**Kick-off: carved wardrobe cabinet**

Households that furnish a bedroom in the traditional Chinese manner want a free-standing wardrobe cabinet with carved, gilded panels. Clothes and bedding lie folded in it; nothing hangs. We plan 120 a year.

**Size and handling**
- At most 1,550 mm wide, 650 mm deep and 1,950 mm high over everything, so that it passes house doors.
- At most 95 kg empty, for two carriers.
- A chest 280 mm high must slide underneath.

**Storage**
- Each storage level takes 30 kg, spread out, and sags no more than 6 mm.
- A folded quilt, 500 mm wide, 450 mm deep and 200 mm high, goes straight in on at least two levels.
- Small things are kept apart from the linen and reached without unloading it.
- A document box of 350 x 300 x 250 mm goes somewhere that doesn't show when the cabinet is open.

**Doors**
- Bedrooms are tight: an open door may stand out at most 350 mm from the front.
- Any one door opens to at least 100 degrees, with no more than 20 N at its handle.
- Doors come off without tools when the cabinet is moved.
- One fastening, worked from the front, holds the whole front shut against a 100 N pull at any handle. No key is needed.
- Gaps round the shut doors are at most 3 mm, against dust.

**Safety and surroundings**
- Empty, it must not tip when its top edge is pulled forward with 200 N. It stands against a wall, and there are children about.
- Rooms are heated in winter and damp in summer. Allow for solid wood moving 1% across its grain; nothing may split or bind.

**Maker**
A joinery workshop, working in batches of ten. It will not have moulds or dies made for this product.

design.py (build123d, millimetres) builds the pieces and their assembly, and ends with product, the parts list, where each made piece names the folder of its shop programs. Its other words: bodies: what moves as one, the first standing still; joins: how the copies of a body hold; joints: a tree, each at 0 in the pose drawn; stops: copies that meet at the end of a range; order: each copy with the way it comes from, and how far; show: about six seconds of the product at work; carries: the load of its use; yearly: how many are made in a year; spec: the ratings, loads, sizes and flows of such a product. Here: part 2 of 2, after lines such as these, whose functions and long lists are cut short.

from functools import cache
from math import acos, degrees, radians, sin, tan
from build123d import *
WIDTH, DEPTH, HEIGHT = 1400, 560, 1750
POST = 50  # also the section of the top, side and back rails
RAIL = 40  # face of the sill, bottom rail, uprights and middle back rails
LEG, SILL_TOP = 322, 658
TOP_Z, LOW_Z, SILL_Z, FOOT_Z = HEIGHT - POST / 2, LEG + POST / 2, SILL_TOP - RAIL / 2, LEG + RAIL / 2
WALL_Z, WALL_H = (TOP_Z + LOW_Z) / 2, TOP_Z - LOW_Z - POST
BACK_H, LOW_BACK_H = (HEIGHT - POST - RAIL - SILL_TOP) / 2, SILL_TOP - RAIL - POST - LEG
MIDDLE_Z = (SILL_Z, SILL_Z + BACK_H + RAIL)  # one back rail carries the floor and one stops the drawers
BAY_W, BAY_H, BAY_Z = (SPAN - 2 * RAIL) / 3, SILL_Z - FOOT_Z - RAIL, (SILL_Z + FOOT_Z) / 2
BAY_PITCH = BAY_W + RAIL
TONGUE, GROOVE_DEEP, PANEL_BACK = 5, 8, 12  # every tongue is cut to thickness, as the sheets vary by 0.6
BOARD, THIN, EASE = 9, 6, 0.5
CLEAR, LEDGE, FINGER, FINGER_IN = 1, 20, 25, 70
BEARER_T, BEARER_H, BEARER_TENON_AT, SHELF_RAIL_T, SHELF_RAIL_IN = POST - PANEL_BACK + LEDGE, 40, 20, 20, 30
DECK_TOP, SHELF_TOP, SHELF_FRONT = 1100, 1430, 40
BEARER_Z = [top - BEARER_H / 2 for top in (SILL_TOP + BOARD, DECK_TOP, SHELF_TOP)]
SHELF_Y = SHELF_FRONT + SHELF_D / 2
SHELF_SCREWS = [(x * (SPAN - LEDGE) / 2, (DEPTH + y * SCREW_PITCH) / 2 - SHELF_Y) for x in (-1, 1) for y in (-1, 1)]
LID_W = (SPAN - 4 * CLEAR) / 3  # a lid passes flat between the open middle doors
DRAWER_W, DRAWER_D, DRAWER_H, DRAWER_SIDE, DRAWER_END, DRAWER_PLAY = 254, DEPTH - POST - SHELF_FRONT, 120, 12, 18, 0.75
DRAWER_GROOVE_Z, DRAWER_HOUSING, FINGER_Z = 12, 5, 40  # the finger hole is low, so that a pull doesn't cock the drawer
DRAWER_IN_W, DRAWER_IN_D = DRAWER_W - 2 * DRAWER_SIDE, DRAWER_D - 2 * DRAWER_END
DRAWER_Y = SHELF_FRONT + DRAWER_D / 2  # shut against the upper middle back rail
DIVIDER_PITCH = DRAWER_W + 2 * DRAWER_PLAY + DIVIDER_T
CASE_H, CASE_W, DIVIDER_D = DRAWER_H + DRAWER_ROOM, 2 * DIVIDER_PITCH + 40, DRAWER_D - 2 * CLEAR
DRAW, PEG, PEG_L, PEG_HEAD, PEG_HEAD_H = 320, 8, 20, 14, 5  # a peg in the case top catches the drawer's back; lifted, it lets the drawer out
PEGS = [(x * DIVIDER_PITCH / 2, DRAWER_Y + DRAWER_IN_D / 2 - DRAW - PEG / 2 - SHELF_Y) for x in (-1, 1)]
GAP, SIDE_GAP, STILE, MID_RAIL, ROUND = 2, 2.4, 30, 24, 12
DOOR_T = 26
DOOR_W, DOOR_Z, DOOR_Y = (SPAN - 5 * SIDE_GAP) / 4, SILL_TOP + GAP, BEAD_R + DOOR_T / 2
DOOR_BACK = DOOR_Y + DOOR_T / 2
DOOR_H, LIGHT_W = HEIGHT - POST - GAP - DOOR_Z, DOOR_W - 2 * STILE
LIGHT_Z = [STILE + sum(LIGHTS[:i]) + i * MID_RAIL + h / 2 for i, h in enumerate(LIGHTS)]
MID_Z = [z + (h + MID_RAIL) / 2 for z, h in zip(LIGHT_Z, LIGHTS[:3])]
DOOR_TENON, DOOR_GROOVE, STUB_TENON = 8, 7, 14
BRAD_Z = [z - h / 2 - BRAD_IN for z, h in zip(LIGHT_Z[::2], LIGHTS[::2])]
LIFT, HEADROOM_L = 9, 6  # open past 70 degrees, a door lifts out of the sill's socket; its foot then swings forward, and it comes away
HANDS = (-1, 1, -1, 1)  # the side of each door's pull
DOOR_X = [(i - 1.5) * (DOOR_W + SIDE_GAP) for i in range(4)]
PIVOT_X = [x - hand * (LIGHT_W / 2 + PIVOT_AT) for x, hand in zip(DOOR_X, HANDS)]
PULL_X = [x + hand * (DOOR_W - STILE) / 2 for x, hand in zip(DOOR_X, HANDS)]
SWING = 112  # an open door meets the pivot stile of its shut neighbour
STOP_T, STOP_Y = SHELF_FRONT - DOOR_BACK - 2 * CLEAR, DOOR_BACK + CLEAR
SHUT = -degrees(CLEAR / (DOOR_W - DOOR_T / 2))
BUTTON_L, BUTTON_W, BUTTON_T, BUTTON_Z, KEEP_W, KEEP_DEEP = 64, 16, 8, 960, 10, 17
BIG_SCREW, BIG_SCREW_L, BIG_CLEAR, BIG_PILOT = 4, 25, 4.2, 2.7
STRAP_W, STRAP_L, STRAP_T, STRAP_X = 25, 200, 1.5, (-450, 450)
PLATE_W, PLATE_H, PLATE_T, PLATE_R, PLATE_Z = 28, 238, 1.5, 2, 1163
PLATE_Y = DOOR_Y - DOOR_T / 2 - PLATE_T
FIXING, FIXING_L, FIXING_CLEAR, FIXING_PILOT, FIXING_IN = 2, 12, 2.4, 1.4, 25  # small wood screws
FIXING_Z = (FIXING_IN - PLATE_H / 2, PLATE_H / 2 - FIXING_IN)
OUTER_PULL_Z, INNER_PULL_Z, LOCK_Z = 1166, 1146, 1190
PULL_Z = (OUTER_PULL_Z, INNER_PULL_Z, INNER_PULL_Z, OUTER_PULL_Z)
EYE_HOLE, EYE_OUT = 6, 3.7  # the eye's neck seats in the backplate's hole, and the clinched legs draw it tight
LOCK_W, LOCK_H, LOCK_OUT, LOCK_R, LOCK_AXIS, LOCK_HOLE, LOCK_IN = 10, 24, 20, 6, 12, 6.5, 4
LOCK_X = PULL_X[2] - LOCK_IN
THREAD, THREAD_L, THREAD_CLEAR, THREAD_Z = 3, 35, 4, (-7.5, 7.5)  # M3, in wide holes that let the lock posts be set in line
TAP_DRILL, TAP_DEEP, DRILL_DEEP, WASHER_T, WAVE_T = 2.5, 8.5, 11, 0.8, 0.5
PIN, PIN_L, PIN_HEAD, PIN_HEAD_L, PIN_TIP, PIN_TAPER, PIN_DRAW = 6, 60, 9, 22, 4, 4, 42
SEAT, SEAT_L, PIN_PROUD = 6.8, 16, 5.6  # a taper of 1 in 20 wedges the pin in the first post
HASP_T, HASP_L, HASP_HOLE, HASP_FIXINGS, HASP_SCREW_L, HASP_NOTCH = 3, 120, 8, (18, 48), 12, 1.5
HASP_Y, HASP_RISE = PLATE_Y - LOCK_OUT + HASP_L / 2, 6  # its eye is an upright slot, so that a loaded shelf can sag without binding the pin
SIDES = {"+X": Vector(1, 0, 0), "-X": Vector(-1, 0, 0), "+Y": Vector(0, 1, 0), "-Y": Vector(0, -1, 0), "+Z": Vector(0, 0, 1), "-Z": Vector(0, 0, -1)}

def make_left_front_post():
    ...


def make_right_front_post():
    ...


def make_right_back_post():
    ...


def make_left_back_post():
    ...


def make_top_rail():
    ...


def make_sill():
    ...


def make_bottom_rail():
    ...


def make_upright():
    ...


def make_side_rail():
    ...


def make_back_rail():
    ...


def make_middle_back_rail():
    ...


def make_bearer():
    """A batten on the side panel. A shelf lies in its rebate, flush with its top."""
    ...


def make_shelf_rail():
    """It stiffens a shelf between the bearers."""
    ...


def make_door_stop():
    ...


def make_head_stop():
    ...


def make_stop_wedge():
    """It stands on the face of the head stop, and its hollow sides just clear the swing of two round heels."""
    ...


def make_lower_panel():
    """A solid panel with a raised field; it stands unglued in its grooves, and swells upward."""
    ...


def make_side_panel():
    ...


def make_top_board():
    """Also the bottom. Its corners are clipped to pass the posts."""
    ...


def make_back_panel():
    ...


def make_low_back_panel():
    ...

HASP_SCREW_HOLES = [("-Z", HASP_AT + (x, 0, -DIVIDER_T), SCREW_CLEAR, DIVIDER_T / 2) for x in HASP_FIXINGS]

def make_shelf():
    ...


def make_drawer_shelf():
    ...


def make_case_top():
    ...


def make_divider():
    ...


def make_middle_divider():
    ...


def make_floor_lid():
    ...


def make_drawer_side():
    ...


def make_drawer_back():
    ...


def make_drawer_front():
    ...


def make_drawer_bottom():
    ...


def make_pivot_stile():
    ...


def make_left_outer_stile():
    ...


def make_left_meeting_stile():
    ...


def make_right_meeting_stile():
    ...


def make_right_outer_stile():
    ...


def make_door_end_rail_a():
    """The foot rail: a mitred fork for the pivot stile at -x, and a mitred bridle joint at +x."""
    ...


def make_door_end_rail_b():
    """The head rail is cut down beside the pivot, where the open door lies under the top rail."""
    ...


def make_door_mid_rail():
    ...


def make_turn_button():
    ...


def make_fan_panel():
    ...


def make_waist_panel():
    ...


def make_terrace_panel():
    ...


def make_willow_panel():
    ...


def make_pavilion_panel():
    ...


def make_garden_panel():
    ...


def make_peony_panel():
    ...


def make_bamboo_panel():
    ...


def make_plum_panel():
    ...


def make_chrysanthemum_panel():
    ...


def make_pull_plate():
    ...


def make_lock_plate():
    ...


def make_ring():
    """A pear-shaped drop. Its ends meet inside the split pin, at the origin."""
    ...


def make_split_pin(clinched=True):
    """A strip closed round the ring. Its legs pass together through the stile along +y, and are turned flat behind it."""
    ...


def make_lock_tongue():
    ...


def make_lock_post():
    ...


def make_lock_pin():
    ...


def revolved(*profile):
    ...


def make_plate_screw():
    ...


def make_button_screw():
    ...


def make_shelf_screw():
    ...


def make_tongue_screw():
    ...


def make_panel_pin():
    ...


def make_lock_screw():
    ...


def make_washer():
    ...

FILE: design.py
def make_wave_washer():
    return revolved((1.6, 0), (3.5, 0), (3.5, WAVE_T), (1.6, WAVE_T))

def make_button_washer():
    """Its spring keeps the button where it is turned."""
    return revolved((2.15, 0), (4.5, 0), (4.5, WAVE_T), (2.15, WAVE_T))


def make_drawer_peg():
    return revolved((0, -PEG_L), (PEG / 2, -PEG_L), (PEG / 2, 0), (PEG_HEAD / 2, 0), (PEG_HEAD / 2, PEG_HEAD_H / 2), (PEG / 2, PEG_HEAD_H), (0, PEG_HEAD_H))


def make_wall_strap():
    """It hangs from the eyelet at the origin."""
    with BuildPart() as p:
        with BuildSketch():
            with Locations((0, (STRAP_W - STRAP_L) / 2)):
                Rectangle(STRAP_W, STRAP_L)
            with Locations((0, 0), (0, STRAP_W - STRAP_L)):
                Circle(BIG_CLEAR / 2, mode=Mode.SUBTRACT)
        extrude(amount=STRAP_T)
    return p.part


if __name__ == "__main__":
    FRONT, REAR, OVER = Rot(X=90), Rot(X=-90), Rot(Y=180)  # a piece's z toward the front, toward the back, or down
    BACK = Pos(0, DEPTH, 0) * Rot(Z=180)
    ENDS = [Pos(x * WIDTH / 2, DEPTH / 2, 0) * Rot(Z=90 * x) for x in (-1, 1)]
    LEVELS = [Pos(Z=LOW_Z) * OVER, Pos(Z=TOP_Z)]
    DOORS = [Pos(x, DOOR_Y, DOOR_Z) * Rot(Z=90 - 90 * hand) for x, hand in zip(DOOR_X, HANDS)]
    FLOWERS, WAISTS, OVALS, FANS = [[Pos(x, DOOR_Y + DOOR_TENON / 2, DOOR_Z + z) * FRONT for x in DOOR_X] for z in LIGHT_Z]
    DRAWERS = [Pos(x * DIVIDER_PITCH / 2, DRAWER_Y, DECK_TOP + DRAWER_H / 2) for x in (-1, 1)]
    PULLS = [Pos(x, PLATE_Y - EYE_OUT, z) for x, z in zip(PULL_X, PULL_Z)]
    STILES = [at * Pos(X=LIGHT_W / 2) for at in DOORS]
    SHELVES = [Pos(0, SHELF_Y, z) for z in (DECK_TOP, SHELF_TOP)]
    DIVIDERS = [Pos(x * DIVIDER_PITCH, DRAWER_Y, DECK_TOP + CASE_H / 2) * Rot(Z=90) * FRONT for x in (-1, 0, 1)]
    BUTTONS = [Pos(x, DOOR_BACK, BUTTON_Z) * REAR for x in PULL_X[::3]]
    STRAPS = [BACK * Pos(x, 0, TOP_Z) * FRONT for x in STRAP_X]
    LOCK_SCREWS = [Pos(x * LOCK_X, DOOR_BACK, LOCK_Z + z) * REAR for x in (-1, 1) for z in THREAD_Z]

    upright, lower_panel, side_rail, side_panel, back_rail, back_panel = make_upright(), make_lower_panel(), make_side_rail(), make_side_panel(), make_back_rail(), make_back_panel()
    top_board, bearer, shelf_rail, divider, floor_lid, stop_wedge = make_top_board(), make_bearer(), make_shelf_rail(), make_divider(), make_floor_lid(), make_stop_wedge()

    drawer_side, drawer_front, drawer_back, drawer_bottom = make_drawer_side(), make_drawer_front(), make_drawer_back(), make_drawer_bottom()
    pivot_stile, end_rail_a, end_rail_b, mid_rail, plate_screw = make_pivot_stile(), make_door_end_rail_a(), make_door_end_rail_b(), make_door_mid_rail(), make_plate_screw()
    fan_panel, waist_panel, pull_plate, lock_plate, ring, split_pin = make_fan_panel(), make_waist_panel(), make_pull_plate(), make_lock_plate(), make_ring(), make_split_pin()
    lock_post, lock_screw, washer, wave_washer, tongue_screw, shelf_screw = make_lock_post(), make_lock_screw(), make_washer(), make_wave_washer(), make_tongue_screw(), make_shelf_screw()
    middle_back_rail, drawer_peg, wall_strap, panel_pin = make_middle_back_rail(), make_drawer_peg(), make_wall_strap(), make_panel_pin()
    turn_button, button_washer, button_screw = make_turn_button(), make_button_washer(), make_button_screw()
    assembly = Compound(children=[
        Pos(-WIDTH / 2, 0, 0) * make_left_front_post(),  # Left front post-1
        Pos(WIDTH / 2, 0, 0) * make_right_front_post(),  # Right front post-1
        BACK * Pos(WIDTH / 2, 0, 0) * make_left_back_post(),  # Left back post-1
        BACK * Pos(-WIDTH / 2, 0, 0) * make_right_back_post(),  # Right back post-1
        Pos(Z=TOP_Z) * make_top_rail(),  # Top rail-1
        Pos(Z=SILL_Z) * make_sill(),  # Sill-1
        Pos(Z=FOOT_Z) * make_bottom_rail(),  # Bottom rail-1
        *[Pos(x * BAY_PITCH / 2, 0, BAY_Z) * Rot(Y=90) * upright for x in (-1, 1)],  # Upright
        *[Pos(x * BAY_PITCH, PANEL_BACK, BAY_Z) * FRONT * lower_panel for x in (-1, 0, 1)],  # Lower panel
        *[end * level * side_rail for end in ENDS for level in LEVELS],  # Side rail
        *[end * Pos(0, PANEL_BACK, WALL_Z) * FRONT * Rot(Z=90) * side_panel for end in ENDS],  # Side panel
        *[BACK * level * back_rail for level in LEVELS],  # Back rail
        *[BACK * Pos(Z=z) * middle_back_rail for z in MIDDLE_Z],  # Middle back rail
        *[BACK * Pos(0, PANEL_BACK, z + (BACK_H + RAIL) / 2) * FRONT * back_panel for z in MIDDLE_Z],  # Back panel
        BACK * Pos(0, PANEL_BACK, LEG + POST + LOW_BACK_H / 2) * FRONT * make_low_back_panel(),  # Low back panel-1
        Pos(0, DEPTH / 2, HEIGHT - PANEL_BACK) * top_board,  # Top board-1
        Pos(0, DEPTH / 2, LEG + PANEL_BACK) * OVER * top_board,  # Bottom board-1
        *[end * Pos(0, PANEL_BACK, z) * bearer for end in ENDS for z in BEARER_Z],  # Bearer
        *[Pos(0, y, z - BOARD) * shelf_rail for z in (DECK_TOP, SHELF_TOP) for y in (POST + SHELF_RAIL_IN, DEPTH - POST - SHELF_RAIL_IN)],  # Shelf rail
        *[Pos(x * (LID_W + CLEAR), SHELF_Y, SILL_TOP) * floor_lid for x in (-1, 0, 1)],  # Floor lid
        SHELVES[0] * Pos(Z=-BOARD) * make_drawer_shelf(),  # Drawer shelf-1
        SHELVES[1] * Pos(Z=-BOARD) * make_shelf(),  # Shelf-1
        *[at * Pos(x, y) * shelf_screw for at in SHELVES for x, y in SHELF_SCREWS],  # Shelf screw
        *[at * divider for at in DIVIDERS[::2]],  # Divider
        DIVIDERS[1] * make_middle_divider(),  # Middle divider-1
        SHELVES[0] * Pos(Z=CASE_H + BOARD) * OVER * make_case_top(),  # Case top-1
        *[SHELVES[0] * Pos(x, y, CASE_H + BOARD) * drawer_peg for x, y in PEGS],  # Drawer peg
        *[at * Rot(Z=a) * Pos(Y=DRAWER_IN_W / 2) * FRONT * drawer_side for at in DRAWERS for a in (90, -90)],  # Drawer side
        *[at * Rot(Z=180) * Pos(Y=DRAWER_IN_D / 2) * FRONT * drawer_front for at in DRAWERS],  # Drawer front
        *[at * Pos(Y=DRAWER_IN_D / 2) * FRONT * drawer_back for at in DRAWERS],  # Drawer back
        *[at * Pos(Z=DRAWER_GROOVE_Z + (TONGUE - DRAWER_H) / 2) * OVER * Rot(Z=90) * drawer_bottom for at in DRAWERS],  # Drawer bottom
        *[at * Rot(Z=180) * Pos(X=LIGHT_W / 2) * pivot_stile for at in DOORS],  # Pivot stile
        STILES[0] * make_left_outer_stile(),  # Left outer stile-1
        STILES[1] * make_left_meeting_stile(),  # Left meeting stile-1
        STILES[2] * make_right_meeting_stile(),  # Right meeting stile-1
        STILES[3] * make_right_outer_stile(),  # Right outer stile-1
        *[at * end_rail_a for at in DOORS],  # Door end rail A
        *[at * Pos(Z=DOOR_H) * Rot(X=180) * end_rail_b for at in DOORS],  # Door end rail B
        *[at * Pos(Z=z) * mid_rail for at in DOORS for z in MID_Z],  # Door mid rail
        *[at * fan_panel for at in FANS],  # Fan panel
        *[at * waist_panel for at in WAISTS],  # Waist panel
        OVALS[0] * make_terrace_panel(),  # Terrace panel-1
        OVALS[1] * make_willow_panel(),  # Willow panel-1
        OVALS[2] * make_pavilion_panel(),  # Pavilion panel-1
        OVALS[3] * make_garden_panel(),  # Garden panel-1
        FLOWERS[0] * make_peony_panel(),  # Peony panel-1
        FLOWERS[1] * make_bamboo_panel(),  # Bamboo panel-1
        FLOWERS[2] * make_plum_panel(),  # Plum panel-1
        FLOWERS[3] * make_chrysanthemum_panel(),  # Chrysanthemum panel-1
        *[Pos(x, DOOR_BACK, DOOR_Z + z) * REAR * panel_pin for x in DOOR_X for z in BRAD_Z],  # Panel pin
        *[Pos(x, PLATE_Y + PLATE_T, PLATE_Z) * FRONT * pull_plate for x in PULL_X[::3]],  # Pull plate
        Pos(PULL_X[1], PLATE_Y + PLATE_T, PLATE_Z) * FRONT * lock_plate,  # Lock plate-1
        Pos(PULL_X[2], PLATE_Y, PLATE_Z) * FRONT * OVER * lock_plate,  # Lock plate-2
        *[Pos(x, PLATE_Y, PLATE_Z + z) * FRONT * plate_screw for x in PULL_X for z in FIXING_Z],  # Plate screw
        *[at * FRONT * ring for at in PULLS],  # Ring
        *[at * split_pin for at in PULLS],  # Split pin
        *[Pos(x * LOCK_X, PLATE_Y, LOCK_Z) * FRONT * Rot(Z=90) * lock_post for x in (-1, 1)],  # Lock post
        *[at * washer for at in LOCK_SCREWS],  # Washer
        *[at * Pos(Z=WASHER_T) * wave_washer for at in LOCK_SCREWS],  # Wave washer
        *[at * Pos(Z=WASHER_T + WAVE_T) * lock_screw for at in LOCK_SCREWS],  # Lock screw
        Pos(-HASP_T / 2, HASP_Y, LOCK_Z) * Rot(Y=90) * make_lock_tongue(),  # Lock tongue-1
        *[DIVIDERS[1] * Pos(at) * OVER * tongue_screw for _, at, *_ in HASP_SCREW_HOLES],  # Tongue screw
        Pos(LOCK_X + LOCK_W / 2 + PIN_PROUD, PLATE_Y - LOCK_AXIS, LOCK_Z) * Rot(Y=-90) * make_lock_pin(),  # Lock pin-1
        *[at * turn_button for at in BUTTONS],  # Turn button
        *[at * Pos(Z=BUTTON_T) * button_washer for at in BUTTONS],  # Button washer
        *[at * Pos(Z=BUTTON_T + WAVE_T) * button_screw for at in BUTTONS],  # Button screw
        Pos(0, STOP_Y, SILL_TOP) * make_door_stop(),  # Door stop-1
        Pos(0, STOP_Y, HEIGHT - POST) * make_head_stop(),  # Head stop-1
        *[Pos(x * (DOOR_W + SIDE_GAP), STOP_Y, HEIGHT - POST) * stop_wedge for x in (-1, 1)],  # Stop wedge
        *[at * wall_strap for at in STRAPS],  # Wall strap
        *[at * Pos(Z=STRAP_T) * button_screw for at in STRAPS],  # Strap screw
    ])


# ---- The product ----

def copies(name, *numbers):
    return [f"{name}-{n}" for n in numbers]


def made(material, finish, *names, **more):
    return {name: {"folder": name.lower().replace(" ", "_"), "material": material, "finish": finish, **more} for name in names}


def put(way, travel, *names):
    return {"put": list(names), "from": list(SIDES[way]), "travel": travel}


def glued(these, those):
    return [[a, b, "glue"] for a in these for b in those]


def wood_screw(d, length):
    return {"bought": f"DIN 96 round-head brass wood screw {d} x {length}", "material": "brass", "finish": BRONZE,
            "threads": [{"male": True, "d": d, "pitch": -0.45 * d, "from": [0, 0, 0], "to": [0, 0, -length]}]}


RED, ORANGE, DARK, GOLD, BRONZE = "#7c3216 paint", "#983a14 paint", "#3a2226 paint", "#a87a26 paint", "#5c5446 paint"
OVAL_PANELS = ["Terrace panel", "Willow panel", "Pavilion panel", "Garden panel"]
FLOWER_PANELS = ["Peony panel", "Bamboo panel", "Plum panel", "Chrysanthemum panel"]
PULL_STILES = ["Left outer stile", "Left meeting stile", "Right meeting stile", "Right outer stile"]
PLATES = ["Pull plate-1", "Lock plate-1", "Lock plate-2", "Pull plate-2"]
UNLOCKED = {"lock": PIN_DRAW}
bodies, joins, joints, stops, order, hanging, buttoning = {"carcass": []}, [], [], [], [], [], []

for i, hand in enumerate(HANDS):
    n, door, pivot, stile, way = i + 1, f"door {i + 1}", f"Pivot stile-{i + 1}", f"{PULL_STILES[i]}-1", "+X" if hand > 0 else "-X"
    rails = [f"Door end rail A-{n}", *copies("Door mid rail", 3 * n - 2, 3 * n - 1, 3 * n), f"Door end rail B-{n}"]
    panels = [f"{FLOWER_PANELS[i]}-1", f"Waist panel-{n}", f"{OVAL_PANELS[i]}-1", f"Fan panel-{n}"]
    steps = [{"put": [pivot]}, put(way, 40, *rails), put(way, 330, *panels), put(way, 50, stile), put("-Y", 20, PLATES[i]), put("-Y", 20, *copies("Plate screw", 2 * n - 1, 2 * n)),
             put("+Y", 30, *copies("Panel pin", 2 * n - 1, 2 * n))]
    if n in (2, 3):
        steps += [put("-Y", 20, f"Lock post-{i}"), *[put("+Y", 45, *copies(name, 2 * i - 1, 2 * i)) for name in ("Washer", "Wave washer", "Lock screw")]]
        freed, fixings = UNLOCKED, []
    else:
        k = 1 + n // 4
        button, fixings, freed = f"Turn button-{k}", [f"Button washer-{k}", f"Button screw-{k}"], {f"button {k}": 90}
        spindle, way_in = {"at": [PULL_X[i], DOOR_BACK, BUTTON_Z], "axis": [0, 1, 0]}, [[0, 30, 0], [-PULL_X[i], 0, 0], [0, -150, 0]]
        buttoning += [{"put": [button], "turn": {**spindle, "angle": 90}, "path": way_in}, *[{"put": [name], "path": way_in} for name in fixings]]
        bodies[f"button {k}"] = [button]
        joints.append({"name": f"button {k}", "type": "hinge", "on": door, "moves": f"button {k}", **spindle, "holds_by": [button, fixings[0]]})
    bodies[door] = [f"Split pin-{n}", *fixings, *[name for step in steps for name in step["put"]]]
    bodies[f"ring {n}"] = [f"Ring-{n}"]
    order += [{"group": f"pull {n}", "steps": [{"put": [f"Ring-{n}"]}, {"put": [f"Split pin-{n}"], "along": f"Ring-{n}"}]},
              {"group": door, "steps": [*steps, put("-Y", 50, f"@pull {n}")]}]
    joins += glued(rails, [pivot, stile]) + [[f"Split pin-{n}", stile, "stake"]]
    # Friction leaves a door where it is put; two open neighbours limit each other's swing
    hinge = {"at": [PIVOT_X[i], DOOR_Y, DOOR_Z], "axis": [0, 0, -hand]}
    joints += [{"name": door, "type": "hinge", "on": "carcass", "moves": door, **hinge, "range": [SHUT, SWING], "after": freed},
               {"name": f"ring {n}", "type": "hinge", "on": door, "moves": f"ring {n}", "at": [PULL_X[i], PLATE_Y - EYE_OUT, PULL_Z[i]], "axis": [-1, 0, 0], "slack": True}]
    stops += [{"joint": door, "at": SHUT, "between": [stile, "Door stop-1"]}, {"joint": door, "at": SWING, "between": [pivot, f"Pivot stile-{n - hand}"]}]
    # Hung last, held open and a little tilted: the head goes up into its socket, and the foot swings in and drops
    hanging.append({"put": [f"@{door}"], "turn": {**hinge, "angle": 90}, "path": [[0, 0, LIFT - CLEAR], [0, -DOOR_T - POST, 0]]})

bodies["lock pin"] = ["Lock pin-1"]
joints.append({"name": "lock", "type": "slide", "on": "door 3", "moves": "lock pin", "at": [LOCK_X, PLATE_Y - LOCK_AXIS, LOCK_Z], "axis": [1, 0, 0], "range": [0, PIN_L], "comes_out": True,
               "holds_by": ["Lock pin-1", "Lock post-2"]})
stops.append({"joint": "lock", "at": 0, "between": ["Lock pin-1", "Lock post-2"]})

for n, x in ((1, -1), (2, 1)):
    drawer, sides, ends, bottom = f"drawer {n}", copies("Drawer side", 2 * n - 1, 2 * n), [f"Drawer front-{n}", f"Drawer back-{n}"], f"Drawer bottom-{n}"
    bodies[drawer] = [*sides, *ends, bottom]
    joins += glued(sides, ends) + glued([bottom], sides + ends) + [[f"Drawer peg-{n}", "Case top-1", "rests"]]
    order.append({"group": drawer, "steps": [{"put": [bottom]}, put("-Y", 20, ends[0]), put("+Y", 20, ends[1]), put("-X", 20, sides[0]), put("+X", 20, sides[1])]})
    joints.append({"name": drawer, "type": "slide", "on": "carcass", "moves": drawer, "at": [x * DIVIDER_PITCH / 2, DRAWER_Y, DECK_TOP], "axis": [0, -1, 0], "range": [0, DRAW],
                   "after": {**UNLOCKED, "door 2": 100, "door 3": 100}})
    stops += [{"joint": drawer, "at": 0, "between": [ends[1], "Middle back rail-2"]}, {"joint": drawer, "at": DRAW, "between": [ends[1], f"Drawer peg-{n}"]}]

FRONT_RAILS, BACK_RAILS = ["Bottom rail-1", "Sill-1", "Top rail-1"], ["Back rail-1", *copies("Middle back rail", 1, 2), "Back rail-2"]
BACK_PANELS, LIDS = ["Low back panel-1", *copies("Back panel", 1, 2)], copies("Floor lid", 1, 2, 3)
PARTITIONS = ["Divider-1", "Middle divider-1", "Divider-2"]
for n, side, inside in ((1, "Left", "+X"), (2, "Right", "-X")):
    front, back, panel = f"{side} front post-1", f"{side} back post-1", f"Side panel-{n}"
    rails, bearers = copies("Side rail", 2 * n - 1, 2 * n), copies("Bearer", 3 * n - 2, 3 * n - 1, 3 * n)
    order.append({"group": f"{side} end", "steps": [{"put": [panel]}, put("-Z", 20, rails[0]), put("+Z", 20, rails[1]), put(inside, 20, *bearers), put("+Y", 40, back), put("-Y", 40, front)]})
    joins += glued([front, back], [*rails, *bearers, panel]) + glued([panel], rails + bearers) + glued([front], FRONT_RAILS) + glued([back], BACK_RAILS + BACK_PANELS)
    joins += [[a, b, "glue"] for a, b in zip(rails, ["Bottom board-1", "Top board-1"])]
joins += [[lid, name, "rests"] for lid in LIDS for name in ("Sill-1", "Middle back rail-1")]
joins += [[panel, "Bottom rail-1", "rests"] for panel in copies("Lower panel", 1, 2, 3)]  # unglued, and shut in by their grooves
joins += glued(copies("Upright", 1, 2), FRONT_RAILS[:2]) + [join for k, panel in enumerate(BACK_PANELS) for join in glued([panel], BACK_RAILS[k:k + 2])]
joins += glued(["Top board-1"], ["Top rail-1", "Back rail-2"]) + glued(["Bottom board-1"], ["Bottom rail-1", "Back rail-1"])
joins += glued(["Drawer shelf-1"], copies("Shelf rail", 1, 2)) + glued(["Shelf-1"], copies("Shelf rail", 3, 4)) + glued(PARTITIONS, ["Drawer shelf-1", "Case top-1"])
joins += glued(["Door stop-1"], ["Sill-1"]) + glued(["Head stop-1"], ["Top rail-1"]) + glued(copies("Stop wedge", 1, 2), ["Head stop-1", "Top rail-1"])

# Back, front and ends set as flat frames. Every panel enters its groove edge first, and the carcass is squared before anything goes inside
order += [{"group": "back", "steps": [{"put": BACK_RAILS[:1]}, *[put("+Z", 20, name) for pair in zip(BACK_PANELS, BACK_RAILS[1:]) for name in pair]]},
          {"group": "front", "steps": [{"put": ["Bottom rail-1"]}, put("+Z", 40, *copies("Upright", 1, 2)), put("+Z", 300, *copies("Lower panel", 1, 2, 3)), put("+Z", 40, "Sill-1"), put("+Z", 20, "Door stop-1")]},
          {"group": "head", "steps": [{"put": ["Top rail-1"]}, put("-Z", 20, "Head stop-1"), put("-Z", 20, *copies("Stop wedge", 1, 2))]},
          {"group": "shelf", "steps": [{"put": ["Shelf-1"]}, put("-Z", 20, *copies("Shelf rail", 3, 4))]},
          {"group": "lock stay", "steps": [{"put": ["Middle divider-1"]}, put("+X", 20, "Lock tongue-1"), put("-X", 20, *copies("Tongue screw", 1, 2))]},
          {"group": "drawer case", "steps": [{"put": ["Drawer shelf-1"]}, put("-Z", 20, *copies("Shelf rail", 1, 2)), put("+Z", 20, *copies("Divider", 1, 2)), put("+Z", 20, "@lock stay"), put("+Z", 20, "Case top-1")]},
          {"put": ["@back"]}, put("-Y", 20, "Top board-1", "Bottom board-1"), put("-Y", 20, "@front"), put("-Y", 20, "@head"), put("-X", 80, "@Left end"), put("+X", 80, "@Right end"),
          put("+Y", 20, *copies("Wall strap", 1, 2)), put("+Y", 30, *copies("Strap screw", 1, 2)), {"put": LIDS, "path": [[0, 0, 20], [0, -DEPTH, 0]]},
          put("-Y", DEPTH, "@drawer case"), put("+Z", 30, *copies("Shelf screw", 1, 2, 3, 4)), put("-Y", DEPTH, "@drawer 1"), put("-Y", DEPTH, "@drawer 2"), put("+Z", 30, *copies("Drawer peg", 1, 2)),
          put("-Y", DEPTH, "@shelf"), put("+Z", 30, *copies("Shelf screw", 5, 6, 7, 8)), *hanging[::3], *buttoning, *hanging[1:3], put("+X", 70, "Lock pin-1")]

product = {
    "name": "Four-door carved cabinet",
    "yearly": 120,

    "pieces": {
        **made("ash", RED, "Left front post", "Right front post", "Top rail", "Sill", "Bottom rail", "Upright", "Door stop", "Head stop", "Stop wedge", "Turn button"),
        **made("ash", DARK, "Left back post", "Right back post", "Side rail"),
        **made("ash", ORANGE, "Pivot stile", *PULL_STILES, "Door end rail A", "Door end rail B", "Door mid rail"),
        # "Inside" is the sunk margin of a lower panel, and the ground of a carving within its medallion
        **made("ash", "#843c1a paint", "Lower panel", inside="black paint"),
        **made("cedar", GOLD, "Fan panel", "Waist panel", *OVAL_PANELS, *FLOWER_PANELS, inside="#6a2214 paint"),
        **made("spruce", DARK, "Back rail", "Middle back rail"),
        **made("spruce", "spruce", "Drawer side", "Drawer back"),
        **made("spruce", RED, "Bearer", "Shelf rail", "Divider", "Middle divider", "Drawer front"),
        **made("plywood", DARK, "Side panel", "Back panel", "Low back panel", "Top board"),
        **made("plywood", DARK, "Bottom board", folder="top_board"),
        **made("plywood", RED, "Shelf", "Drawer shelf", "Case top", "Floor lid"),
        **made("plywood", "pine", "Drawer bottom"),
        **made("brass C260", BRONZE, "Pull plate", "Lock plate", "Lock tongue", "Ring"),
        **made("brass C260", BRONZE, "Split pin", set=True),
        **made("brass C360", BRONZE, "Lock post", "Lock pin"),
        "Plate screw": wood_screw(FIXING, FIXING_L),
        "Button screw": wood_screw(BIG_SCREW, BIG_SCREW_L),
        "Strap screw": wood_screw(BIG_SCREW, BIG_SCREW_L),
        "Shelf screw": {"bought": "WOOD 3x25"},
        "Panel pin": {"bought": "wire nail 0.6 x 20, headless (23 gauge)", "material": "steel", "finish": "zinc steel"},
        "Tongue screw": {"bought": "ISO10642 M3x12"},
        "Drawer peg": {"bought": "beech axle peg 8 x 20", "material": "beech", "finish": "beech"},
        "Wall strap": {"bought": "furniture anti-tip strap, nylon webbing 25 x 200 with two eyelets", "material": "nylon webbing", "finish": "black plastic", "grams": 8},
        "Lock screw": {"bought": "ISO7045 M3x35"},
        "Washer": {"bought": "large washer ISO 7093, 3.2 x 9 x 0.8", "material": "steel", "finish": "zinc steel"},
        "Wave washer": {"bought": "DIN137 M3"},
        "Button washer": {"bought": "DIN137 M4"},
    },
    "bodies": bodies,
    "joins": joins,
    "joints": joints,
    "stops": stops,
    "order": order,
    "show": [{"move": {"lock": PIN_DRAW, "ring 2": 50, "ring 3": 50}, "seconds": 0.6},
             {"move": {"door 2": 100, "door 3": 100, "ring 2": 0, "ring 3": 0}, "seconds": 1.1},
             {"move": {"drawer 1": 280, "drawer 2": 160}, "seconds": 0.8},
             {"move": {"drawer 1": 0, "drawer 2": 0, "button 1": 90, "button 2": 90}, "seconds": 0.7},
             {"move": {"door 2": 0, "door 3": 0}, "seconds": 0.9},
             {"move": {"lock": 0, "door 1": 85, "door 4": 85}, "seconds": 1.1},
             {"move": {"door 1": 0, "door 4": 0}, "seconds": 0.8}],
    "carries": [{"on": on, "newtons": 300} for on in (["Shelf-1"], ["Drawer shelf-1"], LIDS, ["Bottom board-1"])],
    "spec": {"size": [WIDTH, DEPTH + LOCK_OUT - PLATE_Y + STRAP_T + 0.7 * BIG_SCREW, HEIGHT]},
}
